Subject: Heavy six-axis robot arm for our catalogue

Hello,

We build handling and spot-welding cells and sell them from a catalogue to medium-sized metalworking shops. We now need our own floor-mounted six-axis arm for them, about 200 a year.

It must carry 210 kg at 2,688 mm reach, measured from the vertical axis to the wrist centre. The load's centre may lie up to 410 mm beyond the tool face. Our tools bolt to an ISO 9409-1-160-6-M10 face. The three main axes should each reach at least 70°/s and the three wrist axes 100°/s. We need ±0.3 mm repeatability, and the arm must serve a full circle with no dead sector.

It stands on a plate one metre square with M24 anchors. Customers move it with a fork truck whose forks are 120 x 50 mm, so please stay under 1,500 kg. The cell supplies 400 V three-phase and 17.4 kW at most; the control cabinet is separate and not part of this job. The surroundings are dusty and wet at times: IP54.

If power fails, the arm must hold its pose with the load on. If the control fails, each of the three main axes must be stopped mechanically at the end of its travel, at full load and speed. Parts that are spent in such a crash may be replaced.

We aim at a works cost of 32,000 dollars without the cabinet.

We have turning, milling, grinding and gear-cutting machines, sheet metal, welding and a paint line. Our suppliers cover forgings, plastics mouldings, castings in iron, steel and light metals, extrusions, heat treatment, electronics and the usual drive components.

Regards,
Purchasing and product management

**Design reasoning**

**What 210 kg does at each joint**

The load weighs 210 × 9.81 = 2,060 N. With its centre 410 mm beyond the tool face, and that face 260 mm from the wrist centre, J4 and J5 hold 2,060 × 0.67 = 1,380 N m. With the arm stretched out the lever is 1.94 m about J3 and 3.04 m about J2, which gives 4,000 and 6,260 N m. The arm's own weight roughly doubles the J2 figure, to an estimated 12,600 N m.

The reach is split into 320 mm from J1 to J2, 1,105 mm to J3, and 1,268 mm on to the wrist centre.

**Holding up the shoulder**

A motor alone would need 12,600 / (250 × 0.8) = 63 N m in the worst pose, about 10 kW at 1,500 rpm, from a 17.4 kW supply. A counterweight on a 0.7 m lever would weigh about 800 kg and break the mass limit.

A spring balancer behind the shoulder does the job. Two nested coil springs, 78 N/mm together, pull on a 225 mm crank. With the arm 85° forward they are squeezed 318 mm: 24.8 kN × 0.225 m = 5,580 N m. With the lower arm only about halfway down they help less, and in that worst pose J2 is left with an estimated 9,000 N m; a 7.5 kW motor gives 9,600, a margin of 6% that the payload test must confirm.

**Wrist motors at the elbow**

Motors at the wrist would need only short drives. But the J5 and J6 motors weigh 14 kg each, and at 1.27 m they would add 350 N m to J3, which has about 260 to spare. So all three sit over the elbow's axis and drive nested shafts through the forearm.

Their spur pairs have 41/82, 38/76 and 35/70 teeth of module 2, growing from back to front. Each pinion therefore passes the gears behind its own by at least 2 mm, and any motor comes out alone. J5 takes its turn through a mitre pair. J6 goes on through a second mitre pair, three spur gears on the wrist's side and a third mitre pair.

**Motor, reducer and bearing for each axis**

Repeatability calls for little lost motion under load, so each axis ends in a cycloidal reducer whose own bearings carry the link, at J5 together with a trunnion bearing opposite. Spur stages sit on the motor side, where their play is divided. At J1, 0.08 mm of backlash on a 145 mm pitch radius, divided by 31, is 0.05 mm at full reach. The flanks are ground for this.

- J1: ratio 179.8, 4,900 N m rated and 8,400 peak. The loaded arm has about 4,600 kg m² (estimated), so it reaches 100°/s in about a second. The tilting moment is about 15,000 N m standing; the bearings are ordered for 24,000.
- J2: 48 × 250 × 0.8 = 9,600 N m against 9,000. Its bearings are ordered for 14,000 N m of tilt against an estimated 13,500.
- J3: 35 × 220 × 0.8 = 6,160 N m against an estimated 5,900.
- J4 and J5: 1,500 N m rated against an estimated 1,450. Their bearings are ordered for 4,200 and 2,800 N m of tilt.
- J6: 735 N m, which by itself would hold the load's centre 357 mm off the axis; J5 allows that only with less overhang. Tilt at the output face is 2,060 × 0.442 = 910 N m from the load against 1,900.

One 5.5 kW motor type serves J1 and J3, and one 3 kW type the whole wrist. That is 600 wrist motors a year on one order, which helps the cost.

**Iron, cast hollow**

The links could be welded steel, cast aluminium or cast iron. Weldments need cutting, jigging and stress relief for each arm, and then the same machining. At 200 a year a sand pattern is shared widely, so the cost aim decides for casting. An aluminium forearm of the same section would bend about 2.4 times as far. By estimate, ductile iron still keeps the arm within the 1,500 kg limit.

Eleven pieces are iron castings, with 1.2° of draft, 3 mm of stock on machined faces and thin walls mostly of 9 to 10 mm. The forearm tube is 162 mm outside and 142 inside. At its root the load makes 3,190 N m, or 19 MPa, so stiffness governs. The turntable's leg is busier: an estimated 145 MPa at J2's rated torque and 185 at peak. Its walls therefore run on into two ribs over the neck ring.

The lower arm bows outward, and a dent in its back lets the balancer pass when the arm leans fully back. The wall behind the dent is about 18 mm.

**Past the full circle, and into the stops**

A fixed block would cost J1 a sector. Instead a dog under the turntable pushes a slider along a bar, 55 mm to either side of its middle, until it meets a post, which allows ±183°.

Rubber buffers are reusable, but the energy is 7.0 kJ at J1 and 4.4 kJ at J2 (estimates). Mild steel tubes and cups that fold up absorb more in the same length: 137 kN over 55 mm is 7.5 kJ, and 265 kN over 17 mm is 4.5 kJ. J3's cups take 2.8 kJ against 2.5. They are renewed after a crash.

**Cables and seals**

J1's motor stands beside the axis, so its reducer and centre gear can be hollow. Twelve motor cables and an earth wire rise through a 75 mm tube. J1's twist spreads over 750 mm, 244° a metre. Free loops serve J2 and J3, and clamps or grommets grip the bundle on both sides of each. No cable enters the wrist. Lip seals close the joints, and O-rings the motor pilots.

**Assembly and service**

The base takes the cable tube, the J1 stop and the reducer, then the neck ring and turntable. The J2 and J3 reducers are bolted to the lower arm on a bench. The balancer is closed in a press and hung with its rod jacked out. Elbow, forearm and wrist follow. The wrist motors go in after the wrist body, so that the shafts turn by hand while their splines engage. Shims set each mitre mesh. Every grease room has an inlet and an outlet, and the encoder cells are changed from outside.

**Check against the brief**

- Reach: met, 320 + 1,105 × cos 5° + 1,268 = 2,689 mm, since J2 ends its travel 5° short of level. With a lower arm of 1,100 mm the lengths would add up to 2,688 mm, but the arm would reach only 2,684 mm.
- Payload at 410 mm: to be tested. The standing loads lie within the ratings, but by only 3 to 6%.
- Speeds: the gearing gives 80°/s at the slowest main axis and 120°/s at the slowest wrist axis, with no motor above 3,500 rpm. With a full load at full reach the controller slows the arm to respect the supply, so the speed there is to be tested.
- Supply of 17.4 kW: to be tested, since the controller must enforce it.
- Repeatability: to be tested.
- Full circle: met, ±183°.
- Tool face: met, six M10 threads on a 160 mm circle round a 100 mm pilot, as ISO 9409-1-160-6-M10 asks.
- Plate: met, 868 x 842 mm over the battery lid's screws. The anchor holes are 26 mm for M24.
- Forks: met, pockets 160 x 84 mm at the narrowest.
- Mass: not shown yet. 1,257 kg is specified, but a piece-by-piece estimate gives 1,379 kg, only 8% under the 1,500 kg limit. The two figures are to be reconciled, and the first arm is to be weighed.
- Holding without power: met. The tightest brake, J4's, holds 24 × 138 = 3,310 N m against 1,450.
- Crash stops: missed with the motor still driving, otherwise to be tested by drop test; J2's margin is slim. Its lugs are checked for cracks after a hit, and at the very end of an upward J3 crash the J4 signal plug grazes the lower arm. A motor that still drives at peak torque adds that torque times crush over lever: 8,400 × 55 / 300 = 1,540 J at J1, 14,400 × 17 / 222 = 1,100 J at J2 and 9,100 × 19 / 211 = 820 J at J3, more than slider and cups have to spare. They must take more, and the parts that hold or meet them must bear it, without costing J2 forward travel, letting the arm strike the balancer or driving the J4 plug harder into the lower arm.
- IP54: missed behind the connector plate, elsewhere to be tested. It covers gear rooms, motors, plugs and cells; the base's hollow drains to the floor, and the backs of the 400 V contacts lie open in it. They need a gasketed box with sealed cable entries; whether the cables still have room to bend between it and the reducer's well is to be checked.
- Cost: not costed. Castings, bought units and shop hours are to be added up against the 32,000 dollars. Sand castings, shared motors, coil springs and bought mitre gears serve it. Flank grinding goes to an outside gear maker.

One casting risk remains: the root of the tilt housing's far cheek may shrink, so the first one is to be sectioned.

**Open points that hold up release, not yet in the model that follows**

- Strengthening, against a motor that still drives, of J1's crash slider with its dog and posts, and the crash cups of J2 and J3 with their lugs and cast stops.
- Box over the 400 V contacts.

design.py (build123d, millimetres) builds the pieces and their assembly, and ends with product, the parts list, where each made piece names the folder of its shop programs. Its other words: bodies: what moves as one, the first standing still; joins: how the copies of a body hold; joints: a tree, each at 0 in the pose drawn; stops: copies that meet at the end of a range; loops: pins that close a linkage; couples: gears, screws, belts and cables; followers: pushed along until they touch; springs: their two ends; cables: drawn only; order: each copy with the way it comes from, and how far; show: about six seconds of the product at work; stands: false if it is held, hung or bolted down; mounted: what a wall, door or bench holds; pushed: stays until it is moved on; yearly: how many are made in a year; spec: the ratings, loads, sizes and flows of such a product; drives: what moves each axis; tools: tool points with their payload; tolerances: datums, sizes and fits that matter, by piece. Part 1 of 5:

FILE: design.py
"""Six-axis robot arm: 210 kg payload, 2688 mm reach."""
import math
from collections import namedtuple
from functools import cache

from build123d import *


# ---------------------------------------------------------------- axes and pose
J2_X, J2_Z = 320, 650  # shoulder axis: ahead of J1, above the floor
ARM_LENGTH = 1105  # J2 to J3; it makes up for the 5 degrees by which J2 stops short of level
ELBOW_RISE = 230  # J3 to the forearm's axis
FOREARM_LENGTH = 1247  # J3 to the wrist centre, along the forearm
FLANGE_FACE = 260  # wrist centre to the tool face
LEAN, PITCH, BEND = 25, 32, 4  # lower arm back from upright, forearm above level, flange above the forearm
J2_RANGE, J3_RANGE = (85, 60), (80, 130)  # forward and back of upright; down and up from square to the lower arm
OVERRUN = 1  # degrees from the end of a range to its buffer

ARM = Pos(J2_X, 0, J2_Z) * Rot(0, -LEAN, 0)  # z up the lower arm
ELBOW = ARM * Pos(0, 0, ARM_LENGTH) * Rot(0, LEAN - PITCH, 0)  # x along the forearm
TUBE = ELBOW * Pos(0, 0, ELBOW_RISE)  # on the J4 axis
WRIST = TUBE * Pos(FOREARM_LENGTH, 0, 0)
TILT = WRIST * Rot(0, -BEND, 0)  # x toward the flange

# The six sides of a piece; each plane's normal points out of that side.
TOP, BOTTOM = Plane.XY, Plane((0, 0, 0), x_dir=(1, 0, 0), z_dir=(0, 0, -1))
RIGHT, LEFT = Plane.XZ, Plane((0, 0, 0), x_dir=(1, 0, 0), z_dir=(0, 1, 0))
FRONT, BACK = Plane.YZ, Plane((0, 0, 0), x_dir=(0, -1, 0), z_dir=(-1, 0, 0))

# ---------------------------------------------------------------- shop sizes
STOCK = 3  # on the machined faces of castings
DRAFT = 1.2
CAST_EDGE = 2  # radius of small cast edges
LEAD = 0.8  # lead-in of bores and spigots
EDGE = 0.5  # chamfer of turned corners
PLAY = 0.04  # of a spigot or running fit, on the diameter
TIGHT = 0.04  # of a press fit, on the diameter
SNUG = 0.02  # of small keyed hubs
JOURNAL = 0.01  # under and round a pressed bearing ring (k5, M7); a ring that slides in sits at size (h5, H7)
NEEDLE_PLAY = 0.03  # of a needle bearing on its raceway
SEAT_PLAY = 0.1  # of the milled seats round the reducers' h7 pilots
PILOT_PLAY = 0.2  # of the large pilots that set no gear mesh
BACKLASH, SPLINE_PLAY = 0.08, 0.02  # of ground flanks, and of each sliding spline: 1.4 minutes of arc in all at J6's flange
Thread = namedtuple("Thread", "pitch clear head sink")  # clearance hole, head and counterbore
METRIC = {3: Thread(0.5, 3.4, 5.5, 6.5), 4: Thread(0.7, 4.5, 7, 8), 5: Thread(0.8, 5.5, 8.5, 10), 6: Thread(1, 6.6, 10, 11), 8: Thread(1.25, 9, 13, 15),
          10: Thread(1.5, 11, 16, 18), 12: Thread(1.75, 13.5, 18, 20), 16: Thread(2, 17.5, 24, 26), 20: Thread(2.5, 22, 30, 33), 30: Thread(2, 33, 46, 50)}

# Machined features; heights are measured along the normal of the side that they are cut from.
Spot = namedtuple("Spot", "d top floor at core", defaults=((0, 0), 0))  # a round flat, about a cored hole
Bore = namedtuple("Bore", "d top floor at core", defaults=((0, 0), 0))  # a seat with a lead-in
Spigot = namedtuple("Spigot", "d top floor out at", defaults=((0, 0),))  # a pilot and the flat round it
Deep = namedtuple("Deep", "d top floor at core")  # a seat too deep for an end mill, with a cast lead-in
Slot = namedtuple("Slot", "d top floor out at", defaults=((0, 0),))  # round a rim, in to that diameter
Eased = namedtuple("Eased", "d top floor at", defaults=((0, 0),))  # a bore's mouth, rounded over that depth
Pad = namedtuple("Pad", "w h top floor at")  # a four-sided flat
Drilled = namedtuple("Drilled", "points d top floor")
Faced = namedtuple("Faced", "points d top floor")  # spot faces
Backfaced = namedtuple("Backfaced", "points d top floor")  # spot faces on the far side, cut through their holes
Pointed = namedtuple("Pointed", "points d top floor")  # blind, and ends in the drill's point
Sunk = namedtuple("Sunk", "points m top seat floor")  # counterbored for a cap screw
Tapped = namedtuple("Tapped", "points m top depth")
Reamed = namedtuple("Reamed", "points d top depth")
Pinned = namedtuple("Pinned", "points d top floor")  # reamed in a jig, down to the drill's point
PAD_CORNER = 10

Bolts = namedtuple("Bolts", "m length points")
Bearing = namedtuple("Bearing", "bore outside width")
Key = namedtuple("Key", "width height length depth hub")  # DIN 6885 A; its depths in shaft and hub
Gear = namedtuple("Gear", "module teeth start end backlash", defaults=(BACKLASH,))
Stop = namedtuple("Stop", "at flank")  # in a side view: where a buffer meets a cast lug, and the way that the lug's flank runs
Buffer = namedtuple("Buffer", "d wall height y")
Turned = namedtuple("Turned", "outside inside", defaults=((),))  # steps of (diameter, from, to)


def polar(radius, angle):
    return radius * math.cos(math.radians(angle)), radius * math.sin(math.radians(angle))


def ring(circle, count, start=0):
    """Points evenly spaced on a circle of that diameter."""
    return [polar(circle / 2, start + 360 * k / count) for k in range(count)]


def corners(x, y):
    return [(x, y), (-x, y), (-x, -y), (x, -y)]


def moved(points, by):
    return [(x + by[0], y + by[1]) for x, y in points]


def flipped(points):
    """The same points, seen from the opposite side."""
    return [(x, -y) for x, y in points]


def ahead(point, distance, angle):
    return moved([point], polar(distance, angle))[0]


def swung(stop, angle):
    """A stop, turned about its joint."""
    return Stop(ahead(polar(stop.at[0], angle), stop.at[1], angle + 90), stop.flank + angle)


def slanted(angle, at=(0, 0)):
    """A side that faces that way in a side view; its x is the piece's y."""
    x, z = polar(1, angle)
    return Plane((at[0], 0, at[1]), x_dir=(0, 1, 0), z_dir=(x, 0, z))


def radial(angle):
    """A side that faces that way round the z axis; its y is the piece's z."""
    return Plane((0, 0, 0), x_dir=(*polar(1, angle + 90), 0), z_dir=(*polar(1, angle), 0))


def zero_hole(at, top):
    """One of two holes to either side of a joint; at its zero a gauge with two pins drops into both"""
    return Pinned([at], 6, top, top - 8)


# ---------------------------------------------------------------- bought units
Motor = namedtuple("Motor", "square length flange notch pilot pilot_length shaft shoulder tip key circle m socket plugs grams")
Plug = namedtuple("Plug", "thread pitch d axis reach")
M23, M40 = Plug(23, 1, 29, 32, 44), Plug(40, 1.5, 46, 40, 60)
MAIN_KEY, WRIST_KEY = Key(10, 8, 50, 5, 3.3), Key(6, 6, 32, 3.5, 2.8)
MAIN_MOTOR = Motor(184, 325, 18, 42, 114.3, 8, 35, 12, 79, MAIN_KEY, 200, 12, 66, (M23, M23), 30000)
SHOULDER_MOTOR = MAIN_MOTOR._replace(length=405, socket=45, plugs=(M40, M23), grams=39000)  # its 36 A need the stock M40 power plug, which is bigger
WRIST_MOTOR = Motor(130, 264, 12, 27, 110, 8, 22, 12, 55, WRIST_KEY, 145, 8, 45, (M23, M23), 14000)
SOCKET_HEIGHT, SOCKET_SPACING = 12, 52
O_RING_CORD, O_RING_GROOVE = 2.5, (2, 3.4)

# Cycloidal reducers with their own main bearings and, from J2 on, their own lip seals; built to order, since their cases and bolt rings are part
# of the robot's outside. Sizes from the carrier's output face toward the input; tilt: the moment that the main bearings are ordered for
Reducer = namedtuple("Reducer", "hub length body flange start end pilot bore hub_bolts case_bolts ratio tilt")
J1_REDUCER = Reducer(344, 126, 424, 470, 72, 119, 368, 130, Bolts(16, 130, ring(280, 12, 15)), Bolts(16, 60, ring(440, 16, 11.25)), 31, 24000)
J2_REDUCER = Reducer(276, 138, 320, 376, 46, 86, 320, 60, Bolts(16, 140, ring(216, 18, 10)), Bolts(12, 110, ring(348, 24, 7.5)), 250, 14000)
J3_REDUCER = Reducer(236, 104, 274, 324, 12, 52, 274, 60, Bolts(12, 110, ring(190, 16, 11.25)), Bolts(12, 90, ring(300, 16, 11.25)), 220, 6500)
J4_REDUCER = Reducer(164, 119, 194, 236, 63, 104, 190, 66, Bolts(10, 40, ring(136, 12, 15)), Bolts(8, 55, ring(216, 24, 7.5)), 69, 4200)
J5_REDUCER = Reducer(132, 66, 164, 204, 16, 40, 164, 40, Bolts(10, 25, ring(104, 12, 15)), Bolts(8, 35, ring(184, 16, 11.25)), 75, 2800)
J6_REDUCER = Reducer(128, 70, 158, 194, 23, 41, 156, 40, Bolts(10, 30, ring(78, 8, 22.5)), Bolts(8, 30, ring(176, 16, 11.25)), 45, 1900)
RECESS = 4  # how deep a carrier sits in its link

B6202, B6206, B6010, B6011, B6820 = Bearing(15, 35, 11), Bearing(30, 62, 16), Bearing(50, 80, 16), Bearing(55, 90, 18), Bearing(100, 125, 13)
B61904, NA4904, B32004, B3203 = Bearing(20, 37, 9), Bearing(20, 37, 17), Bearing(20, 42, 15), Bearing(17, 40, 17.5)
TRUNNION_NEEDLES, EYE_NEEDLES, PINION_NEEDLES = Bearing(50, 58, 22), Bearing(40, 47, 18), Bearing(60, 72, 25)
GREASE_THREAD, GREASE_LENGTH = 12, 10
NIPPLE_THREAD, NIPPLE_LENGTH, GREASE_WAY = 6, 6, 4
LOCK_THREAD, LOCK_GROOVE = 8, 8.2  # of the set screws that stand in the grooves of the balancer's pins and rod
DOWEL, SMALL_DOWEL = (10, 30), (8, 20)  # diamond pins: a pilot centres each joint, and they only clock it
CLIP_GROOVE = 1.6  # of the snap rings


# ---------------------------------------------------------------- sketches and features
def outline(points):
    """A face within straight lines; a third number rounds that corner."""
    with BuildSketch() as sketch:
        Polygon(*[p[:2] for p in points], align=None)
        for p in points:
            if len(p) == 3:
                fillet(sketch.vertices().sort_by_distance((p[0], p[1], 0))[0], p[2])
    return sketch.sketch


def curved(*runs):
    """A face within runs of points, each joined to the next: two points make a line, three an arc, more a spline."""
    with BuildSketch() as sketch:
        with BuildLine():
            for run, following in zip(runs, runs[1:] + runs[:1]):
                if len(run) > 1:
                    {2: Line, 3: ThreePointArc}.get(len(run), Spline)(*run)
                if math.dist(run[-1], following[0]) > 1e-6:
                    Line(run[-1], following[0])
        make_face()
    return sketch.sketch


def smooth(points, inset=0):
    """A face within a closed spline through anticlockwise points, drawn in by inset."""
    spans = [math.dist(a, b) for a, b in zip(points, points[1:] + points[:1])]
    knots = [sum(spans[:k]) for k in range(len(points) + 1)]
    way = Edge.make_spline([Vector(p) for p in points], periodic=True, parameters=knots)
    inward = [way.tangent_at(Vector(p)).rotate(Axis.Z, 90) for p in points]
    return Face(Wire([Edge.make_spline([Vector(p) + n * inset for p, n in zip(points, inward)], periodic=True, parameters=knots)]))


def disc(d, at=(0, 0)):
    return Pos(at) * Face(Wire.make_circle(d / 2))


def rounded(w, h, radius, at=(0, 0)):
    with BuildSketch() as sketch:
        with Locations(at):
            RectangleRounded(w, h, radius)
    return sketch.sketch


def oblong(length, width, at=(0, 0), angle=0):
    with BuildSketch() as sketch:
        with Locations(at):
            SlotOverall(length, width, rotation=angle)
    return sketch.sketch


def prism(sketch, side, start, end, mode=Mode.ADD, taper=0):
    """Extrudes a sketch that lies on a side's plane from one height to another."""
    return extrude(side.offset(start) * sketch, abs(end - start), dir=side.z_dir * math.copysign(1, end - start), taper=taper, mode=mode)


def across(sketch, y0, y1, mode=Mode.ADD, taper=0):
    """Extrudes a side view (x, z) from y0 to y1."""
    return prism(sketch, RIGHT, -y0, -y1, mode, taper)


def spun(points, side=TOP, at=(0, 0), mode=Mode.ADD):
    """Revolves an outline of (radius, height) about a side's normal."""
    place = Plane(side.from_local_coords((*at, 0)), x_dir=side.x_dir, z_dir=side.z_dir)
    section = outline(points) if isinstance(points, list) else points
    return revolve(place.location * Plane.XZ.location * section, Axis(place.origin, place.z_dir), mode=mode)


def slant(height):
    """How far a drafted wall of that height leans."""
    return height * math.tan(math.radians(DRAFT))


def drill_depth(hole):
    """Full-diameter depth of a blind hole, to below its thread or reamed length."""
    return hole.depth + (3 * METRIC[hole.m].pitch if isinstance(hole, Tapped) else 2)


def reamer_drill(d):
    return d - (0.2 if d <= 13 else 0.5)


def hole_steps(hole):
    """The (diameter, from, to) steps of a hole, from its mouth down."""
    if isinstance(hole, (Drilled, Faced, Backfaced)):
        return [(hole.d, hole.top, hole.floor)]
    if isinstance(hole, Sunk):
        return [(METRIC[hole.m].sink, hole.top, hole.seat), (METRIC[hole.m].clear, hole.seat, hole.floor)]
    d, pilot = (hole.m, round(hole.m - METRIC[hole.m].pitch + 0.001, 1)) if isinstance(hole, Tapped) else (hole.d, reamer_drill(hole.d))
    return [(d, hole.top, hole.top - hole.depth), (pilot, hole.top - hole.depth, hole.top - drill_depth(hole))]


def removed(feature):
    """The solids that a feature takes away, on its side's plane."""
    f = feature
    with BuildPart() as tool:
        if isinstance(f, Pad):
            prism(rounded(f.w, f.h, PAD_CORNER), TOP, f.floor, f.top)
        elif isinstance(f, (Spot, Deep)):
            prism(disc(f.d), TOP, f.floor, f.top)
        elif isinstance(f, Slot):
            prism(disc(f.out) - disc(f.d), TOP, f.floor, f.top)
        elif isinstance(f, Eased):
            r = f.top - f.floor
            spun(curved([ahead((f.d / 2 + r, f.floor), r, a) for a in (180, 135, 90)], [(0, f.top), (0, f.floor)]))
        elif isinstance(f, Bore):
            spun([(0, f.floor), (f.d / 2, f.floor), (f.d / 2, f.top - LEAD), (f.d / 2 + LEAD, f.top), (0, f.top)])
        elif isinstance(f, Spigot):
            spun([(f.d / 2, f.floor), (f.out / 2, f.floor), (f.out / 2, f.top), (f.d / 2 - LEAD, f.top), (f.d / 2, f.top - LEAD)])
        elif isinstance(f, (Pointed, Pinned)):
            spun([(0, f.top), (f.d / 2, f.top), (f.d / 2, f.floor), (0, f.floor - 0.3 * f.d)])
        else:
            steps = hole_steps(f)
            spun([(0, f.top), *[(d / 2, z) for d, *ends in steps for z in ends], (0, steps[-1][2])])
    return [Pos(p) * tool.part for p in (f.points if hasattr(f, "points") else [f.at])]


def machine(sides):
    """Cuts the features of each side from the part in hand."""
    for side, features in sides:
        for feature in features:
            add([side.location * solid for solid in removed(feature)], mode=Mode.SUBTRACT)


def recesses(steps, inside=False):
    """Which steps lie deeper than both their neighbours."""
    way = -1 if inside else 1
    return [k for k in range(1, len(steps) - 1) if way * steps[k][0] < min(way * steps[k - 1][0], way * steps[k + 1][0])]


def contour(steps, inside=False):
    """The (diameter, z) corners of a row of steps, chamfered wherever metal stands out, but not at grooves."""
    way, grooves, points = (-1 if inside else 1), recesses(steps, inside), []
    for k, (d, start, end) in enumerate(steps):
        sharp = [0 <= other < len(steps) and (other in grooves or way * (d - steps[other][0]) < 4 * EDGE) for other in (k - 1, k + 1)]
        points += [(d, start)] if sharp[0] else [(d - way * 2 * EDGE, start), (d, start + EDGE)]
        points += [(d, end)] if sharp[1] else [(d, end - EDGE), (d - way * 2 * EDGE, end)]
    return points


def turn(shape):
    """Revolves a turned shape about z."""
    outer = contour(shape.outside)
    inner = contour(shape.inside, True) if shape.inside else [(0, outer[0][1]), (0, outer[-1][1])]
    spun([(d / 2, z) for d, z in outer + inner[::-1]])


def keyseat(d, middle, key):
    """A closed keyseat on the +x side of a shaft along z."""
    prism(oblong(key.length, key.width, (0, middle), 90), FRONT, d / 2 - key.depth, d / 2 + 1, Mode.SUBTRACT)


def keyway(d, start, end, key):
    """A keyway on the +x side of a bore along z."""
    reach, half = d / 2 + key.hub, key.width / 2
    prism(outline([(0, -half), (reach, -half), (reach, half), (0, half)]), TOP, start, end, Mode.SUBTRACT)


def flank(module, teeth, backlash=BACKLASH):
    """(radius, half the tooth's angle) at the root, base, middle and tip of a 20 degree involute tooth."""
    pitch, pressure = module * teeth / 2, math.radians(20)
    base, root, tip = pitch * math.cos(pressure), pitch - 1.25 * module, pitch + module

    def half(r):
        rolled = math.acos(min(base / r, 1))
        return math.degrees((math.pi * module - backlash) / (4 * pitch) + math.tan(pressure) - pressure - math.tan(rolled) + rolled)

    low = max(base, root + 0.3 * module)
    return [(root, half(low) + math.degrees(0.15 * module / root)), *[(r, half(r)) for r in (low, (low + tip) / 2, tip)]]


def cut_teeth(gear):
    """Cuts the gaps of a spur gear; a tooth stands on +x."""
    step, side = 360 / gear.teeth, flank(gear.module, gear.teeth, gear.backlash)
    near, far = [polar(r, a) for r, a in side], [polar(r, step - a) for r, a in side]
    gap = curved([far[0], near[0]], near[1:], [polar(side[-1][0] + 2, step / 2)], far[:0:-1])
    extrude([face for k in range(gear.teeth) for face in (Pos(0, 0, gear.start) * Rot(0, 0, k * step) * gap).faces()], gear.end - gear.start, dir=(0, 0, 1), mode=Mode.SUBTRACT)


def tip_d(gear):
    return gear.module * (gear.teeth + 2)


def spline_bore(spline):
    return round(spline.module * (spline.teeth - 2) + 0.1, 1)


def spline_outline(spline):
    """The corners of the broach for a hub that slides on this spline."""
    side = flank(spline.module, spline.teeth, -3 * spline.backlash)
    side.append((side[-1][0] + 0.2 * spline.module, 0.7 * side[-1][1]))
    tooth = [(r, -a) for r, a in side] + side[::-1]
    return [polar(r, a + 360 * k / spline.teeth) for k in range(spline.teeth) for r, a in tooth]


def cut_spline(spline, start, end):
    prism(outline(spline_outline(spline)), TOP, start, end, Mode.SUBTRACT)


def meshed(angle, teeth, toward, own):
    """How a gear of own teeth stands, that lies toward that direction from one of teeth standing at angle."""
    return (toward + 180 + 180 / own + (toward - angle) * teeth / own) % (360 / own)


def on(side, height, at=(0, 0), angle=0):
    """A place on a side's plane, with z pointing out of that side."""
    return side.location * Pos(*at, height) * Rot(0, 0, angle)


def each(side, height, points):
    return [on(side, height, p) for p in points]


# ---------------------------------------------------------------- base
BASE_HALF_WIDTH, FOOT_THICK, BASE_TOP, BASE_WALL = 421, 37, 197, 9
FOOT_CORNERS = [(336, -421, 30), (432, -328, 60), (432, 328, 60), (336, 421, 30)]
CONE_CENTRE, CONE_FOOT, CONE_TOP, FOOT_BLEND = 330, 716, 622, 10  # the sloped front and back
RIM_D, RIM_TOP, RIM_BLEND = 520, 206, 6
J1_SEAL = Bearing(J1_REDUCER.flange, 510, 20)  # in the rim, on the case's flange: it keeps water out of the well, which is J1's grease room
J1_ZERO_AT = (0, -285)  # at J1's zero a pin drops through the turntable into the base
# J1 turns more than once round, so a dog under the turntable drags a slider along a bar before it stops; two posts on cast pads hold the bar
J1_RANGE, J1_STOP_R, J1_STOP_ANGLE, J1_STOP_Z = 183, 300, 125, 243
J1_STOP = Rot(0, 0, J1_STOP_ANGLE - 90) * Pos(0, J1_STOP_R, J1_STOP_Z)  # x along the bar
DOG_D, DOG_HEAD, DOG_SHANK, SLIDER_COLLAR, SLIDER_END = 44, 22, (36, 40), (88, 24), 80
SLIDER_TRAVEL = round((DOG_D + SLIDER_COLLAR[1]) / 2 + J1_STOP_R * math.sin(math.radians(J1_RANGE + OVERRUN - 180)))
POST_FACE, POST_SIZE, POST_SEAT, POST_PAD_D = SLIDER_COLLAR[1] / 2 + SLIDER_END + SLIDER_TRAVEL, (65, 110, 65), RIM_TOP - STOCK, 130
POST_SCREWS = Bolts(16, 60, [(0, 38), (0, -38)])
POSTS_AT = [J1_STOP * Rot(0, 0, angle) * Pos(POST_FACE + POST_SIZE[0] / 2, 0, POST_SEAT - J1_STOP_Z) for angle in (0, 180)]
POST_PADS = [tuple(place.position)[:2] for place in POSTS_AT]
POST_HOLES = [tuple((place * Pos(at)).position)[:2] for place in POSTS_AT for at in POST_SCREWS.points]
J1_STOP_HOLES = [polar(J1_STOP_R, a) for a in (60, 75, 247.5, 262.5, 277.5)]  # on the dog's circle, for the user's blocks that narrow the range
FORK_SIDES, FORK_FLOOR, FORK_ROOF = (234, 408), 94, 178
J1_SEAT, WELL_FLOOR = 88, 54  # the carrier's seat and the underside of the well
FOOT_RELIEF, FOOT_PAD = 3, (140, 680, 362)  # two feet: width, length, distance from the axis
ANCHOR_D, ANCHORS = 26, corners(352, 335) + corners(392, 240)  # for M24 floor anchors
PANEL_X, PANEL_AT, PANEL_SIZE, PANEL_OPENING = -388, (-26, 111), (348, 140), (308, 110)  # connector box at the back
PANEL_SCREWS = Bolts(5, 20, corners(164, 62) + corners(55, 62))
CLAMP_SPAN, BASE_CLAMP_X = 110, -170  # between the screws of a harness clamp; the clamp under the well
CLAMP_SCREWS = Bolts(6, 12, [(CLAMP_SPAN / 2, 0), (-CLAMP_SPAN / 2, 0)])
CABLE_BORE, CABLE_TUBE_D, CABLE_FLANGE_D, CABLE_FLANGE = 75, 85, 122, 8
CABLE_TUBE_SCREWS = Bolts(6, 20, ring(106, 4, 45))
DRAIN_Z, DRAIN_SEAT = 172, 284  # the outlet of J1's grease
WELL_SUMP, BASE_EARTH_AT = (184, 78), (-150, 110)  # the sump's inner radius and floor; the earth screw under the well
BASE_SIDES = [
    (BOTTOM, [Pad(FOOT_PAD[0] + 30, FOOT_PAD[1] + 20, STOCK, 0, (way * FOOT_PAD[2], 0)) for way in (1, -1)] + [Drilled(ANCHORS, ANCHOR_D, 0, -FOOT_THICK - 1)]),
    (TOP, [Bore(J1_REDUCER.hub + SEAT_PLAY, J1_SEAT + RECESS, J1_SEAT, core=CABLE_BORE),
           Bore(CABLE_FLANGE_D + PLAY, J1_SEAT, J1_SEAT - CABLE_FLANGE, core=CABLE_BORE),
           Bore(J1_SEAL.outside, RIM_TOP, RIM_TOP - J1_SEAL.width, core=J1_SEAL.bore + 12),
           *[Spot(POST_PAD_D + 4, RIM_TOP, POST_SEAT, at) for at in POST_PADS], Tapped(POST_HOLES, 16, POST_SEAT, POST_SEAT - FORK_ROOF + 4),
           Tapped(J1_STOP_HOLES, 16, BASE_TOP, BASE_TOP - FORK_ROOF + 4), Reamed([J1_ZERO_AT], 10, BASE_TOP, 12),
           Tapped(J1_REDUCER.hub_bolts.points, 16, J1_SEAT, J1_SEAT - WELL_FLOOR + 4),
           Tapped(CABLE_TUBE_SCREWS.points, 6, J1_SEAT - CABLE_FLANGE, 15)]),
]
BASE_JIG = [(FRONT, [Pointed([(0, DRAIN_Z)], 20, DRAIN_SEAT + 32, DRAIN_SEAT + 3), Tapped([(0, DRAIN_Z)], GREASE_THREAD, DRAIN_SEAT + 3, 49)]),
            (BACK, [Tapped(moved(PANEL_SCREWS.points, PANEL_AT), 5, -PANEL_X, 14)]),
            (BOTTOM, [Tapped(flipped([BASE_EARTH_AT]), 5, -WELL_FLOOR, 9), Tapped([(BASE_CLAMP_X, y) for y, _ in CLAMP_SCREWS.points], 6, -WELL_FLOOR, 13)])]


def base_mound(inset, start, end, blend=0):
    """The body between the two cones and the flat sides, drawn in by inset; blend: the radius into the foot."""
    slope = (CONE_FOOT - CONE_TOP) / (BASE_TOP - FOOT_THICK)
    cone = [(0, start), *[(CONE_FOOT - slope * (max(z, FOOT_THICK - 1) - FOOT_THICK) - 1.2 * inset + slant(max(FOOT_THICK - 1 - z, 0)), z) for z in sorted({start, FOOT_THICK - 1, end})], (0, end)]
    if blend:
        cone[1:2] = [(cone[1][0] + 2 * blend, start), (cone[1][0] - slope, FOOT_THICK + 0.5, blend)]
    with BuildPart() as mound:
        spun(cone, at=(-CONE_CENTRE, 0))
        spun(cone, Plane.XY.rotated((0, 0, 180)), at=(-CONE_CENTRE, 0), mode=Mode.INTERSECT)
        half = BASE_HALF_WIDTH - inset
        prism(outline([(-half + slant(start), start), (half - slant(start), start), (half - slant(end), end), (-half + slant(end), end)]), FRONT, -500, 500, Mode.INTERSECT)
    return mound.part


@cache
def base_body():
    with BuildPart() as base:
        add(base_mound(1.5, FOOT_THICK - 1, BASE_TOP, FOOT_BLEND))
        fillet(base.edges().group_by(Axis.Z)[-1], 9)
        prism(outline(FOOT_CORNERS + [(-x, -y, r) for x, y, r in FOOT_CORNERS]), TOP, FOOT_RELIEF, FOOT_THICK, taper=DRAFT)
        for way in (1, -1):
            prism(rounded(FOOT_PAD[0] - 10, FOOT_PAD[1], 45, (way * FOOT_PAD[2], 0)), TOP, FOOT_RELIEF + 1, -STOCK, taper=10)
        spun([(0, BASE_TOP - 20), (RIM_D / 2 + 1, BASE_TOP - 20), (RIM_D / 2, RIM_TOP, CAST_EDGE), (0, RIM_TOP)])
        fillet(base.edges(Select.NEW), RIM_BLEND)
        prism(rounded(160, PANEL_SIZE[0] + 12, 6, (PANEL_X - STOCK + 80, -PANEL_AT[0])), TOP, FOOT_THICK - 1, PANEL_AT[1] + PANEL_SIZE[1] / 2 + 1, taper=DRAFT)
        for at in POST_PADS:
            prism(disc(POST_PAD_D, at), TOP, RIM_TOP, FOOT_THICK - 1, taper=-DRAFT)
    return base.part


@cache
def base_rooms():
    """The well for the reducer, the hollow underside with its opening to the back, and the two fork pockets."""
    well_r, ledge = J1_REDUCER.flange / 2 + 6, J1_SEAT + J1_REDUCER.start - 8
    low_r, floor = J1_REDUCER.body / 2 + 8, J1_SEAT + RECESS
    with BuildPart() as well:
        spun([(0, WELL_FLOOR - 2), (CABLE_BORE / 2 + 22, WELL_FLOOR - 2), (CABLE_BORE / 2 + 3, WELL_FLOOR + 10), (CABLE_BORE / 2 + 3, floor), (WELL_SUMP[0] - 4, floor),
              (*WELL_SUMP, 5), (low_r, WELL_SUMP[1], 8), (low_r + 2, ledge - 16), (well_r, ledge), (well_r + 2, RIM_TOP + 1), (0, RIM_TOP + 1)])
    with BuildPart() as hollow:
        add(base_mound(BASE_WALL + 1, -STOCK - 1, BASE_TOP - BASE_WALL - 1))
        prism(rounded(*PANEL_OPENING, 12, PANEL_AT), BACK, 200, STOCK - PANEL_X + 2)
        prism(rounded(PANEL_SIZE[0] + 24, PANEL_SIZE[1] + 6, 2, PANEL_AT), BACK, -PANEL_X, STOCK - PANEL_X + 2)
        spun([(0, WELL_FLOOR), (low_r + BASE_WALL, WELL_FLOOR, 20), (low_r + BASE_WALL + 2, ledge - 24), (well_r + BASE_WALL, ledge - 8), (well_r + BASE_WALL + 1, FORK_ROOF - 14),
              (J1_SEAL.outside / 2 + BASE_WALL + 2, FORK_ROOF), (J1_SEAL.outside / 2 + BASE_WALL + 2, BASE_TOP), (0, BASE_TOP)], mode=Mode.SUBTRACT)
        for way in (1, -1):
            prism(rounded(300, 200, 14, (way * (FORK_SIDES[0] - BASE_WALL + 150), FORK_FLOOR - BASE_WALL + 100)), FRONT, -500, 500, Mode.SUBTRACT)
        prism(disc(POST_PAD_D - 24, POST_PADS[1]), TOP, PANEL_AT[1], FORK_ROOF)
        prism(disc(POST_PAD_D - 4, POST_PADS[1]), TOP, FORK_ROOF, BASE_TOP, Mode.SUBTRACT)
        for angle in (0, 55, 125, 235, 305):  # ribs from the well to the walls
            prism(Rot(0, 0, angle) * rounded(420, 30 if angle == 0 else BASE_WALL, 4, (370, 0)), TOP, FOOT_RELIEF + 5, BASE_TOP, Mode.SUBTRACT)
    with BuildPart() as forks:
        for way in (1, -1):
            prism(rounded(FORK_SIDES[1] - FORK_SIDES[0], FORK_ROOF - FORK_FLOOR, 4, (way * sum(FORK_SIDES) / 2, (FORK_FLOOR + FORK_ROOF) / 2)), FRONT, -380, 380)
        prism(disc(2 * (well_r + BASE_WALL - 2)), TOP, 0, BASE_TOP, Mode.SUBTRACT)
    return well.part, hollow.part, forks.part


@cache
def base_casting():
    with BuildPart() as base:
        add(base_body())
        for room in base_rooms():
            add(room, mode=Mode.SUBTRACT)
    return base.part


def make_base():
    with BuildPart() as base:
        add(base_casting())
        machine(BASE_SIDES + BASE_JIG)
    return base.part


# ---------------------------------------------------------------- neck ring
NECK_FOOT, NECK_POCKET, NECK_STEP, DECK_UNDER = J1_SEAT + J1_REDUCER.end, 243, 273, 288
NECK_D, NECK_UPPER_D, NECK_POCKET_D = 478, 416, 38
DECK_SPIGOT, DECK_CIRCLE = 5, 392
DECK_BOLTS = Bolts(12, 50, [polar(DECK_CIRCLE / 2, a) for a in (-6, 0, 39, 46, 53, 105, 119, 133, 148, 164, 196, 212, 228, 244, 260, 276, 296, 310, 324)])  # the first two stand in the leg
DECK_DOWEL_ANGLES = (112, 286)
DECK_DOWELS = [polar(DECK_CIRCLE / 2, a) for a in DECK_DOWEL_ANGLES]
J1_PINION_GEAR, CENTRE_GEAR = Gear(2.5, 20, 224, 258), Gear(2.5, 116, 226, 256)
J1_MOTOR_ANGLE, J1_PINION_ROOM = 79, 59
J1_MOTOR_AT = polar(CENTRE_GEAR.module * (CENTRE_GEAR.teeth + J1_PINION_GEAR.teeth) / 2, J1_MOTOR_ANGLE)
# Round the pinion, neck ring and turntable have a boss that keeps their sealing face 25 wide; it takes the place of one case screw and its pocket
PINION_BOSS_D = 116
DECK_FACE_D = 2 * math.hypot(*J1_MOTOR_AT) + PINION_BOSS_D + 8
NECK_BOLTS = J1_REDUCER.case_bolts._replace(points=[at for at in J1_REDUCER.case_bolts.points if math.dist(at, J1_MOTOR_AT) > PINION_BOSS_D / 2])
NECK_TURNED = [(BOTTOM, [Spot(NECK_D + 10, STOCK - NECK_FOOT, -NECK_FOOT), Bore(J1_REDUCER.pilot + SEAT_PLAY, -NECK_FOOT, -DECK_UNDER - STOCK)]), (TOP, [Spot(DECK_FACE_D, DECK_UNDER + STOCK, DECK_UNDER)])]
NECK_SIDES = [(TOP, [Tapped(DECK_BOLTS.points, 12, DECK_UNDER, 24), Reamed(DECK_DOWELS, 10, DECK_UNDER, 16), Spot(J1_PINION_ROOM, DECK_UNDER, J1_PINION_GEAR.start - 4, J1_MOTOR_AT),
                     Drilled(NECK_BOLTS.points, METRIC[16].sink, NECK_POCKET + STOCK, NECK_POCKET)])]
NECK_JIG = [(TOP, [Drilled(NECK_BOLTS.points, METRIC[16].clear, NECK_POCKET, NECK_FOOT - 1)])]


@cache
def neck_ring_casting():
    foot, top, bore = NECK_FOOT - STOCK, DECK_UNDER + STOCK, J1_REDUCER.pilot / 2 - STOCK
    with BuildPart() as neck:
        spun([(bore - slant(top - foot), foot), (NECK_D / 2 + 0.7, foot), (NECK_D / 2 + 0.7 - slant(NECK_STEP - foot), NECK_STEP, 3),
              (NECK_UPPER_D / 2 + 0.4, NECK_STEP + 1, 3), (NECK_UPPER_D / 2, top), (bore, top)])
        prism(disc(PINION_BOSS_D + 1, J1_MOTOR_AT) - disc(J1_REDUCER.pilot + 10), TOP, NECK_STEP - 2, top, taper=DRAFT)
        for x, y in NECK_BOLTS.points:
            pocket = Pos(x, y) * Rot(0, 0, math.degrees(math.atan2(y, x))) * oblong(70, NECK_POCKET_D, (35 - 14, 0))
            prism(pocket, TOP, NECK_POCKET + 2, top + 1, Mode.SUBTRACT, taper=-DRAFT)
    return neck.part


def make_neck_ring():
    with BuildPart() as neck:
        add(neck_ring_casting())
        machine(NECK_TURNED + NECK_SIDES + NECK_JIG)
    return neck.part


# ---------------------------------------------------------------- turntable
TUB_UNDER, TUB_FLOOR, TUB_WALL, TUB_EDGE, TUB_RIM_EDGE = 291, 319, 18, 14, 5
PIVOT_X, PIVOT_Z, BALANCER_Y = -396, 646, -152
HORN_R, HORN_THICK, HORN_GAP = 58, 38, 150  # the gap: from the balancer's middle to each horn
HORN_FACE, FAR_HORN = BALANCER_Y - HORN_GAP - HORN_THICK, BALANCER_Y + HORN_GAP
HORN_MIDDLES = [HORN_FACE + HORN_THICK / 2, FAR_HORN + HORN_THICK / 2]
UPRIGHT_R, UPRIGHT_FACE, UPRIGHT_BACK, J2_MOTOR_SEAT = 208, -66, 114, 150
J2_SEAT = -72 - RECESS  # the carrier's face in the lower arm
TUB_PLAN = [(30, HORN_FACE), (95, -332), (160, -307), (225, -262), (290, -200), (365, -134), (500, UPRIGHT_FACE), (560, -39)]
TUB_PLAN_FAR = [(300, UPRIGHT_BACK), (215, 195), (110, 255), (0, 272), (-120, 245), (-210, 160)]
HORN_UNDER = [(-332, 510), (-255, 430), (-185, 352), (-128, 306), (-60, TUB_UNDER)]
TUB_CHIN = [(270, TUB_UNDER), (335, 304), (394, 347), (440, 396), (483, 466), (513, 548), (J2_X + UPRIGHT_R, J2_Z)]
TUB_RIM = [(-279, 655), (-212, 609), (-145, 550), (-79, 489), (-22, 443), (70, 396), (160, 373), (260, 362), (340, 372), (410, 414), (465, 474), (520, 560)]
FAR_HORN_UNDER, FAR_HORN_EDGE = (-180, 356), [(-112, TUB_FLOOR - 8), (-205, 590)]
FAR_RIM, LEG_X, LEG_WALL = 366, 182, 22
LEG_WINDOW = [(331, 386, 5), (398, 436, 5), (394, 448, 3), (337, 440, 5)]
# The leg's walls thicken toward its back and run on, through large fillets, into two ribs, which lead the shoulder's moment and the balancer's pull
# back over the neck ring. With the arm right back the root has 145 MPa at J2's rated torque and 185 MPa at its peak, and the deck's face stays shut
NEAR_RIB = [(262, -34), (125, -34, 150), (0, -80, 150), (-148, -84), (-148, -120), (55, -120, 150), (182, -88, 100), (262, -88)]
FAR_RIB = [(310, 100), (105, 100, 40), (58, 138), (8, 138), (-12, 122, 20), (-135, 122), (-135, 88), (15, 88, 150), (120, 52, 150), (225, 52, 100), (310, 93)]
NEAR_ROOT = [(310, UPRIGHT_FACE), (310, UPRIGHT_FACE + LEG_WALL - 1), (262, -34), (130, -34), (130, UPRIGHT_FACE)]
NEAR_RIB_TOP, NEAR_ROOT_FILLET, FAR_ROOT_FILLET, RIB_FOOT = 370, 40, 54, 5
HARNESS_WAY, HARNESS_WAY_ANGLE, HARNESS_WAY_SIZE = (101, 78, 352), 52, (92, 46)  # through the far rib
FAR_WALL_TOP = [(320, 414), (-40, 414), (-110, FAR_RIM), (-260, FAR_RIM)]
CHIN_NOTCH = (-128, -40, 285, 324)  # from y, to y, from x, up to z
J2_STOPS = [Stop(polar(222, 76), 66), Stop(polar(222, 246), 246)]  # about J2: the lug on top ends its way forward, the rib on the leg its way back
STOP_FACE, STOP_RIB_X, RIB_BLEND = -108, 260, 10
TOP_LUG = [ahead(J2_STOPS[0].at, -34, J2_STOPS[0].flank), (124, 162), (91, 232, 14), (*ahead(J2_STOPS[0].at, 21, J2_STOPS[0].flank), 10)]
LUG_BUTTRESS, BUTTRESS_RUN = [(-5, 185), *TOP_LUG[1:3], (38, 236, 20)], (-50, 66, 0)  # it runs back over the upright
STOP_RIB = [ahead(J2_STOPS[1].at, along, J2_STOPS[1].flank) for along in (-34, 21)]
DOG_AT, DOG_BOSS_D = polar(J1_STOP_R, J1_STOP_ANGLE + 180), 76
DOG_SEAT, DOG_BOSS_TOP, DOG_SCREW = TUB_UNDER + 2, 346, Bolts(12, 30, [(0, 0)])
CLAMP_PADS, CLAMP_PAD_Z, CLAMP_PAD_SIZE, CLAMP_PAD_HEIGHT = (-178, -66), 393, (74, 17), 4
HORN_CORE = 42
HORN_FEET = [(60, (PIVOT_X, PIVOT_Z), HORN_CORE), (20, (0, 345), 0)]  # cast on for the first set-up, and milled away
J1_MOTOR_SEAT, J1_PLATE, J1_PAD, J1_PEDESTAL_D = 419, (192, 30), 158, 96
CABLE_SEAL = Bearing(CABLE_TUBE_D, 110, 12)
PINION_NEEDLES_AT = TUB_UNDER + 1  # the J1 pinion's own bearing, in the foot of the pedestal
GUARD_SCREWS = Bolts(5, 20, ring(122, 3, 110))
DECK_HEAD, DECK_ROOM = TUB_FLOOR - 1, 28  # the deck screws' spot faces and cored ways
LEG_ACCESS = (34, 16)  # a cored slot in the dry mouth of the J2 reducer's room lets a straight driver reach the two screws in the leg
ZERO_ANGLE = 135  # of the mastering holes of J2 and J5, from the front
CLAMP_RIB_AT = (166, 448)  # y and z of the clamp on the rib behind the leg
J1_GREASE_AT = polar(145, 250)  # its inlet
PIVOT_PIN_D = 56  # in the horns
J2_GREASE_AT = [(J2_X, J2_Z + dz) for dz in (146, -146)]  # outlet and inlet
MAIN_MOTOR_BOLTS = Bolts(12, 35, ring(MAIN_MOTOR.circle, 4, 45))
J2_CASE_SEAT = J2_SEAT + J2_REDUCER.end
J2_CASE_HEAD = J2_CASE_SEAT + 86
RIB_CLAMP_HOLES = moved(CLAMP_SCREWS.points, (-CLAMP_RIB_AT[0], CLAMP_RIB_AT[1]))

TURNTABLE_SIDES = [
    (LEFT, [Spot(270, J2_MOTOR_SEAT + STOCK, J2_MOTOR_SEAT, (J2_X, -J2_Z), MAIN_MOTOR.pilot - 8),
            Bore(MAIN_MOTOR.pilot + PLAY, J2_MOTOR_SEAT, J2_MOTOR_SEAT - 12, (J2_X, -J2_Z), MAIN_MOTOR.pilot - 8),
            Tapped(moved(MAIN_MOTOR_BOLTS.points, (J2_X, -J2_Z)), 12, J2_MOTOR_SEAT, 22),
            Sunk(moved(J2_REDUCER.case_bolts.points, (J2_X, -J2_Z)), 12, UPRIGHT_BACK, J2_CASE_HEAD, J2_CASE_SEAT - 1),
            Tapped(flipped(J2_GREASE_AT), GREASE_THREAD, UPRIGHT_BACK, 36),
            Bore(PIVOT_PIN_D, FAR_HORN + HORN_THICK, FAR_HORN - 1, (PIVOT_X, -PIVOT_Z), HORN_CORE)]),
    (BOTTOM, [Spot(J1_REDUCER.pilot + 10, STOCK + DECK_SPIGOT - DECK_UNDER, DECK_SPIGOT - DECK_UNDER, core=CABLE_SEAL.outside - 8),
              Spigot(J1_REDUCER.pilot, DECK_SPIGOT - DECK_UNDER, -DECK_UNDER, DECK_FACE_D),
              Bore(B6820.outside, DECK_SPIGOT - DECK_UNDER, DECK_SPIGOT - DECK_UNDER - B6820.width, core=CABLE_SEAL.outside - 8),
              Bore(CABLE_SEAL.outside, DECK_SPIGOT - DECK_UNDER - B6820.width, -TUB_FLOOR - 1, core=CABLE_SEAL.outside - 8),
              Drilled(flipped(DECK_BOLTS.points), METRIC[12].clear, -DECK_UNDER, -TUB_FLOOR - 1), Backfaced(flipped(DECK_BOLTS.points), METRIC[12].sink, -DECK_HEAD, -DECK_HEAD - 3),
              Reamed(flipped(DECK_DOWELS), 10, -DECK_UNDER, 16), Reamed(flipped([J1_ZERO_AT]), 10, -TUB_UNDER, TUB_FLOOR - TUB_UNDER + 2),
              Spot(DOG_D + 4, -TUB_UNDER, -DOG_SEAT, *flipped([DOG_AT])), Bore(DOG_SHANK[0] + PLAY, -DOG_SEAT, -DOG_SEAT - DOG_SHANK[1] - 1, *flipped([DOG_AT])),
              Drilled(flipped([DOG_AT]), METRIC[DOG_SCREW.m].clear, -DOG_SEAT - DOG_SHANK[1] - 1, -DOG_BOSS_TOP - 1)]),
    (TOP, [Pad(J1_PAD + 4, J1_PAD + 4, J1_MOTOR_SEAT + STOCK, J1_MOTOR_SEAT, J1_MOTOR_AT),
           Bore(MAIN_MOTOR.pilot + PLAY, J1_MOTOR_SEAT, J1_MOTOR_SEAT - 12, J1_MOTOR_AT, PINION_NEEDLES.outside + 4),
           Deep(PINION_NEEDLES.outside - TIGHT, TUB_FLOOR + 10, PINION_NEEDLES_AT, J1_MOTOR_AT, PINION_NEEDLES.outside - 2 * STOCK)]),
    (RIGHT, [Bore(J2_REDUCER.flange + 4, -UPRIGHT_FACE, -J2_CASE_SEAT, (J2_X, J2_Z), J2_REDUCER.pilot - 8),
             Bore(J2_REDUCER.pilot + SEAT_PLAY, -J2_CASE_SEAT, -J2_SEAT - J2_REDUCER.length - 4, (J2_X, J2_Z), J2_REDUCER.pilot - 8),
             *[Spot(d + 10, CLAMP_PAD_HEIGHT - HORN_FACE, -HORN_FACE, at, core) for d, at, core in HORN_FEET],
             Bore(PIVOT_PIN_D, -HORN_FACE, -HORN_FACE - HORN_THICK - 1, (PIVOT_X, PIVOT_Z), HORN_CORE),
             Tapped([(x, CLAMP_PAD_Z + dz) for x in CLAMP_PADS for dz in (16, -16)], 5, CLAMP_PAD_HEIGHT - HORN_FACE, 10), Reamed([(x, CLAMP_PAD_Z) for x in CLAMP_PADS], 8, CLAMP_PAD_HEIGHT - HORN_FACE, 12)]),
]
TURNTABLE_JIG = [
    (TOP, [Tapped(moved(MAIN_MOTOR_BOLTS.points, J1_MOTOR_AT), 12, J1_MOTOR_SEAT, 20), Tapped([J1_GREASE_AT], GREASE_THREAD, TUB_FLOOR, 42), Tapped(GUARD_SCREWS.points, 5, TUB_FLOOR, 13)]),
    (BACK, [Tapped(RIB_CLAMP_HOLES, 6, -LEG_X, 13), Tapped([(-y, PIVOT_Z) for y in HORN_MIDDLES], LOCK_THREAD, HORN_R - PIVOT_X, HORN_R - PIVOT_PIN_D / 2 + 3)]),
    (slanted(ZERO_ANGLE, (J2_X, J2_Z)), [zero_hole((-40, 0), UPRIGHT_R)]),
]


def edges_where(part, test):
    """The edges whose ends and middle all pass the test."""
    return [e for e in part.edges() if all(test(e @ t) for t in (0, 0.5, 1))]


def tub_shell():
    """The tub with the near horn and the shoulder upright, still solid."""
    tip = [(PIVOT_X + x, PIVOT_Z + z) for x, z in (polar(HORN_R, a) for a in (68, 146, 224))]
    leg_top = (LEG_X, J2_Z - math.sqrt(UPRIGHT_R ** 2 - (J2_X - LEG_X) ** 2))
    with BuildSketch() as side_view:
        with BuildLine():
            ThreePointArc(*tip)
            Spline(tip[-1], *HORN_UNDER, tangents=[polar(1, 314), (1, 0)])
            Line(HORN_UNDER[-1], TUB_CHIN[0])
            Spline(*TUB_CHIN, tangents=[(1, 0), (0, 1)])
            ThreePointArc(TUB_CHIN[-1], (J2_X, J2_Z + UPRIGHT_R), leg_top)
            Polyline(leg_top, (LEG_X, 450), (60, 450), (-260, 720), tip[0])
        make_face()
    with BuildSketch() as above_rim:
        with BuildLine():
            Spline(tip[0], *TUB_RIM, tangents=[polar(1, -22), polar(1, 62)])
            Polyline(TUB_RIM[-1], ahead(TUB_RIM[-1], 200, 62), (600, 900), (-500, 900), ahead(tip[0], -140, -22), tip[0])
        make_face()
    with BuildSketch() as plan:
        with BuildLine():
            Spline(*TUB_PLAN, tangents=[(1, 0), polar(1, 24)])
            Polyline(TUB_PLAN[-1], (TUB_PLAN[-1][0], UPRIGHT_BACK), (-480, UPRIGHT_BACK), (-480, HORN_FACE), TUB_PLAN[0])
        make_face()
    with BuildPart() as under_rim:
        prism(plan.sketch, TOP, 200, 900)
        across(above_rim.sketch, HORN_FACE - 20, 300, Mode.SUBTRACT)
        fillet(edges_where(under_rim.part, lambda p: p.Y < -38 and p.Z > TUB_FLOOR), TUB_RIM_EDGE)
    with BuildPart() as over_rim:
        across(outline([(-700, 350), (700, 350), (700, 880), (-700, 880)]), HORN_FACE - 20, UPRIGHT_FACE)
        add(under_rim.part, mode=Mode.SUBTRACT)
    with BuildPart() as far_side:
        across(side_view.sketch, 0, 300)
        prism(curved(TUB_PLAN_FAR, [(-250, 60), (TUB_PLAN_FAR[0][0], 60)]), TOP, 200, 500, Mode.INTERSECT)
        across(outline([(FAR_WALL_TOP[0][0], 200), *FAR_WALL_TOP, (FAR_WALL_TOP[-1][0], 200)]), 0, 300, Mode.INTERSECT)
    with BuildPart() as tub:
        across(side_view.sketch, HORN_FACE - 10, 300)
        prism(plan.sketch, TOP, 200, 900, Mode.INTERSECT)
        fillet([e for e in edges_where(tub.part, lambda p: p.Y < -40) if math.dist(tuple(e @ 0)[:2], tuple(e @ 1)[:2]) > 1 or e.length < 50], TUB_EDGE)
        fillet(edges_where(tub.part, lambda p: p.Y > UPRIGHT_BACK - 0.1), TUB_EDGE)
        add(over_rim.part, mode=Mode.SUBTRACT)
        across(outline([(-500, 900), (-500, FAR_RIM - 2), (100, FAR_RIM - 2), (100, 900)]), FAR_HORN + 5, UPRIGHT_BACK + 1, Mode.SUBTRACT)
        add(far_side.part)
    return tub.part


def tub_room():
    """The inside of the tub, open between the horns."""
    near = [(x - TUB_WALL * math.cos(a), y - TUB_WALL * math.sin(a)) for x, y in TUB_PLAN[1:-2] for a in [math.atan2(y, min(x, 200))]]
    far = [(x * (1 - TUB_WALL / math.hypot(x, y)), y * (1 - TUB_WALL / math.hypot(x, y))) for x, y in TUB_PLAN_FAR[1:]]
    inner = HORN_FACE + HORN_THICK
    plan = curved([(-500, inner)], [(-20, inner), (40, inner - 6), *near, (430, UPRIGHT_FACE - 3)], [(430, UPRIGHT_FACE), (LEG_X, UPRIGHT_FACE)], [(LEG_X, UPRIGHT_BACK)],
                  [(272, UPRIGHT_BACK), *far, (-240, FAR_HORN + 10)], [(-500, FAR_HORN + 10)])
    floor = outline([(-500, 900), (-500, 380), (-215, 380), (-215, 412), (-120, TUB_FLOOR, 90), (322, TUB_FLOOR, 60), (440, 425), (440, 485), (100, 485), (100, 900)])
    with BuildPart() as room:
        prism(plan, TOP, 200, 900)
        across(floor, -400, 400, Mode.INTERSECT)
    return room.part


def root_ribs():
    """The two ribs behind the leg, on a patch of the floor."""
    def rising(top, radius):
        return [(310, TUB_FLOOR - 1), (310, 500), (LEG_X, 500), (LEG_X, top, radius)]

    plate_top, foot = J1_MOTOR_SEAT - 2, TUB_FLOOR - 1
    views = [(NEAR_RIB, [(310, foot), (310, NEAR_RIB_TOP), (20, NEAR_RIB_TOP, 200), (-150, 345), (-150, foot)]),
             (FAR_RIB, [*rising(plate_top, FAR_ROOT_FILLET), (20, plate_top), (20, NEAR_RIB_TOP + 6, 12), (-150, 335), (-150, foot)]),
             (NEAR_ROOT, [*rising(NEAR_RIB_TOP, NEAR_ROOT_FILLET), (130, NEAR_RIB_TOP), (130, foot)])]
    solids = []
    for plan, side_view in views:
        with BuildPart() as rib:
            prism(outline(plan), TOP, foot, 500)
            across(outline(side_view) - disc(2 * UPRIGHT_R - 12, (J2_X, J2_Z)), -150, 150, Mode.INTERSECT)
        solids.append(rib.part)
    with BuildPart() as ribs:
        prism(rounded(480, 290, 20, (80, 5)), TOP, TUB_FLOOR - 4, TUB_FLOOR)
        add(solids[:2])
        fillet(ribs.edges(Select.NEW), RIB_FOOT)
        add(solids[2])
        prism(rounded(460, 290, 80, (80, 5)), TOP, TUB_UNDER, 600, Mode.INTERSECT)
        way = Plane(HARNESS_WAY, x_dir=(*polar(1, HARNESS_WAY_ANGLE + 90), 0), z_dir=(*polar(1, HARNESS_WAY_ANGLE), 0))
        prism(oblong(*HARNESS_WAY_SIZE), way, -70, 70, Mode.SUBTRACT)
    return ribs.part


@cache
def turntable_casting():
    far_face, shoulder = FAR_HORN + HORN_THICK, (J2_X, J2_Z)
    tip = [(PIVOT_X + x, PIVOT_Z + z) for x, z in (polar(HORN_R, a) for a in (68, 146, 224))]
    lug_root = disc(2 * UPRIGHT_R - 12, shoulder)
    with BuildPart() as lug:
        across(Pos(shoulder) * outline(TOP_LUG), STOP_FACE, UPRIGHT_FACE)
        fillet(lug.edges().group_by(Axis.Y)[0], 2 * CAST_EDGE)
        extrude(RIGHT.offset(-UPRIGHT_FACE) * Pos(shoulder) * outline(LUG_BUTTRESS), math.hypot(*BUTTRESS_RUN), dir=Vector(BUTTRESS_RUN).normalized())
        across(lug_root, STOP_FACE, UPRIGHT_BACK, Mode.SUBTRACT)
    with BuildPart() as table:
        add(tub_shell())
        prism(disc(NECK_UPPER_D + 24) & rounded(140, 400, 1, (-170, 0)), TOP, TUB_UNDER + 1, FAR_RIM - 4)
        add(tub_room(), mode=Mode.SUBTRACT)
        # far horn
        across(curved(tip, [FAR_HORN_UNDER], [*FAR_HORN_EDGE, tip[0]]), FAR_HORN, far_face)
        # boss for the neck ring, pedestal of the J1 motor, boss of the J2 motor, stop lug, stop rib and clamp pads
        spun([(0, DECK_UNDER - DECK_SPIGOT - STOCK), (J1_REDUCER.pilot / 2 + STOCK, DECK_UNDER - DECK_SPIGOT - STOCK), (J1_REDUCER.pilot / 2 + STOCK, DECK_UNDER - STOCK),
              (NECK_UPPER_D / 2, DECK_UNDER - STOCK), (NECK_UPPER_D / 2, TUB_FLOOR - 6), (0, TUB_FLOOR - 6)])
        prism(disc(PINION_BOSS_D, J1_MOTOR_AT), TOP, DECK_UNDER - STOCK, TUB_FLOOR - 6)
        prism(disc(J1_PEDESTAL_D, J1_MOTOR_AT), TOP, TUB_FLOOR - 1, J1_MOTOR_SEAT - 1)
        prism(disc(DOG_BOSS_D, DOG_AT), TOP, TUB_FLOOR - 1, DOG_BOSS_TOP)
        prism(rounded(J1_PLATE[0], J1_PLATE[0], 14, J1_MOTOR_AT), TOP, J1_MOTOR_SEAT - J1_PLATE[1], J1_MOTOR_SEAT - 2)
        prism(rounded(J1_PAD, J1_PAD, 12, J1_MOTOR_AT), TOP, J1_MOTOR_SEAT - 3, J1_MOTOR_SEAT + STOCK)
        prism(outline([(UPRIGHT_BACK - 20, TUB_FLOOR - 1), (205, TUB_FLOOR - 1), (205, FAR_RIM - 10), (248, 425), (248, 468, 10), (UPRIGHT_BACK - 20, 468)]), FRONT, LEG_X, LEG_X + 20)
        across(disc(256, shoulder), UPRIGHT_BACK - 1, J2_MOTOR_SEAT + STOCK)
        (top_x, top_z), (x, z) = moved(STOP_RIB, shoulder)
        stop_rib = outline([(top_x, top_z), (x, z), (x, TUB_FLOOR - 1), (STOP_RIB_X, TUB_FLOOR - 1), (STOP_RIB_X, top_z)])
        across(stop_rib - lug_root, STOP_FACE, UPRIGHT_FACE + 14)
        fillet([e for e in table.edges(Select.NEW) if abs((e @ 0.5).Y - UPRIGHT_FACE) < 0.01 and e.length > 80 and abs((e % 0.5).Z) > 0.99], RIB_BLEND)
        add(lug.part)
        for x in CLAMP_PADS:
            across(oblong(*CLAMP_PAD_SIZE, (x, CLAMP_PAD_Z), 90), HORN_FACE - CLAMP_PAD_HEIGHT, HORN_FACE + 1, taper=-30)
        for d, at, _ in HORN_FEET:
            across(disc(d, at), HORN_FACE + 1, HORN_FACE - CLAMP_PAD_HEIGHT)
        # cored: the horns' eyes, the hollow leg with its window, the reducer's room, the ways for bolts, J1 motor, cable tube and pinion
        across(disc(HORN_CORE, (PIVOT_X, PIVOT_Z)), HORN_FACE - 10, far_face + 1, Mode.SUBTRACT)
        hollow = outline([(LEG_X - 5, TUB_FLOOR), (318, TUB_FLOOR, 30), (418, 402), (462, 470), (476, 520), (420, 500), (LEG_X - 5, 500)]) - disc(2 * UPRIGHT_R - 4, shoulder)
        across(hollow, UPRIGHT_FACE + LEG_WALL, UPRIGHT_BACK - LEG_WALL, Mode.SUBTRACT)
        add(root_ribs())
        across(outline(LEG_WINDOW), UPRIGHT_FACE - 1, UPRIGHT_FACE + LEG_WALL + 1, Mode.SUBTRACT)
        y0, y1, x0, z1 = CHIN_NOTCH
        across(outline([(x0, 280), (x0 + 90, 280), (x0 + 90, z1), (x0 + 50, z1, 6), (x0, TUB_UNDER)]), y0, y1, Mode.SUBTRACT)
        room_r, wide = J2_REDUCER.pilot / 2 - STOCK, J2_REDUCER.flange / 2 + 2 - STOCK
        spun([(0, UPRIGHT_FACE - 1), (wide, UPRIGHT_FACE - 1), (wide, J2_CASE_SEAT - STOCK), (room_r, J2_CASE_SEAT - STOCK), (room_r, UPRIGHT_BACK - 22, 8),
              (MAIN_MOTOR.pilot / 2 + 30, UPRIGHT_BACK - 22), (MAIN_MOTOR.pilot / 2 - STOCK, J2_MOTOR_SEAT - 25), (MAIN_MOTOR.pilot / 2 - STOCK, J2_MOTOR_SEAT + 5), (0, J2_MOTOR_SEAT + 5)], LEFT, (J2_X, -J2_Z), Mode.SUBTRACT)
        for x, y in DECK_BOLTS.points:
            aside = math.copysign(DECK_ROOM / 2, x) * (math.dist((x, y), J1_MOTOR_AT) < J1_PLATE[0] / 2)  # in the motor's plate the way is open to the edge
            prism(oblong(DECK_ROOM + 2 * abs(aside), DECK_ROOM, (x + aside, y)) if aside else disc(DECK_ROOM, (x, y)), TOP, TUB_FLOOR, J1_MOTOR_SEAT + 10, Mode.SUBTRACT)
        prism(oblong(*LEG_ACCESS, tuple((a + b) / 2 for a, b in zip(*DECK_BOLTS.points[:2])), 90), TOP, J1_MOTOR_SEAT, J2_Z, Mode.SUBTRACT)
        across(outline([(100, 500), (J1_MOTOR_AT[0] + 100, 500), (J1_MOTOR_AT[0] + 100, 800), (100, 800)]), J1_MOTOR_AT[1] - 104, UPRIGHT_BACK + 1, Mode.SUBTRACT)
        prism(disc(CABLE_SEAL.outside - 2 * STOCK), TOP, 270, TUB_FLOOR + 1, Mode.SUBTRACT)
        seat_r, seat_top = PINION_NEEDLES.outside / 2, PINION_NEEDLES_AT + PINION_NEEDLES.width
        spun([(0, 270), (seat_r - STOCK, 270), (seat_r - STOCK, seat_top - 2), (seat_r + 2, seat_top + 7), (seat_r + 2, J1_MOTOR_SEAT + 5), (0, J1_MOTOR_SEAT + 5)], TOP, J1_MOTOR_AT, Mode.SUBTRACT)
    return table.part


def make_turntable():
    with BuildPart() as table:
        add(turntable_casting())
        machine(TURNTABLE_SIDES + TURNTABLE_JIG)
    return table.part


# ---------------------------------------------------------------- lower arm (x forward, z from J2 toward J3)
ARM_OUTLINE = [*[polar(196, a) for a in (-112, -90, -68, -45, -22, 0, 20)], (160, 121), (112, 236), (76, 369), (56, 497), (51, 620), (61, 737), (85, 846), (112, 930), (143, 1000), (161, 1055), (166, 1110),
               (168, 1157), (184, 1187), (202, 1211), (196, 1234), (172, 1245), (144, 1241), (112, 1239), (60, 1261), (0, 1272), (-80, 1249), (-139, 1188), (-161, 1110), (-160, 985), (-166, 851),
               (-178, 733), (-187, 617), (-188, 499), (-182, 382), (-173, 266), (-173, 157), (-186, 58), (-209, 15), (-244, -13), (-265, -50), (-253, -88), (-215, -106), (-166, -127), (-122, -157)]
ARM_FACE = [(-220, -180), (0, -231), (250, -292), (520, -320), (800, -297), (1105, -231), (1305, -197)]  # the bowed outer face: (z, y)
ARM_HOLLOW = [(-150, 208), (-150, 871), (-200, 871), (-230, 907), (-340, 907), (-340, 286)]  # between the walls that close the shank: (y, z)
ARM_INNER, ARM_PARTING, ARM_EDGE, ARM_BLEND, ARM_WALL = -148, -160, 10, 4, 9
SHOULDER_R, ELBOW_BOSS_R, J3_SEAT = 197, 165, -110 - RECESS
SHOULDER_MOUTH = [(-30, -169), (52, -166), (127, -126), (170, -50), (174, 20), (148, 100), (106, 180), (50, 235), (-30, 251), (-110, 222), (-148, 160), (-161, 80), (-167, 0), (-155, -66), (-106, -135)]
SHOULDER_FLOOR = [(-28, -165), (50, -161), (122, -122), (163, -48), (168, 19), (146, 96), (112, 152), (55, 184), (-25, 191), (-96, 168), (-138, 130), (-155, 70), (-162, 0), (-150, -64), (-103, -131)]
WEB_FACE, WEB_STEP, WEB_POCKET, WEB_RING_D, WEB_HUB, WEB_SPOKE = -155, 9, -130, 302, (122, 92), 20
RECESS_RIB = Plane((-134, 0, 128), x_dir=(0.5, 0, 0.866), z_dir=(0.866, 0, -0.5))
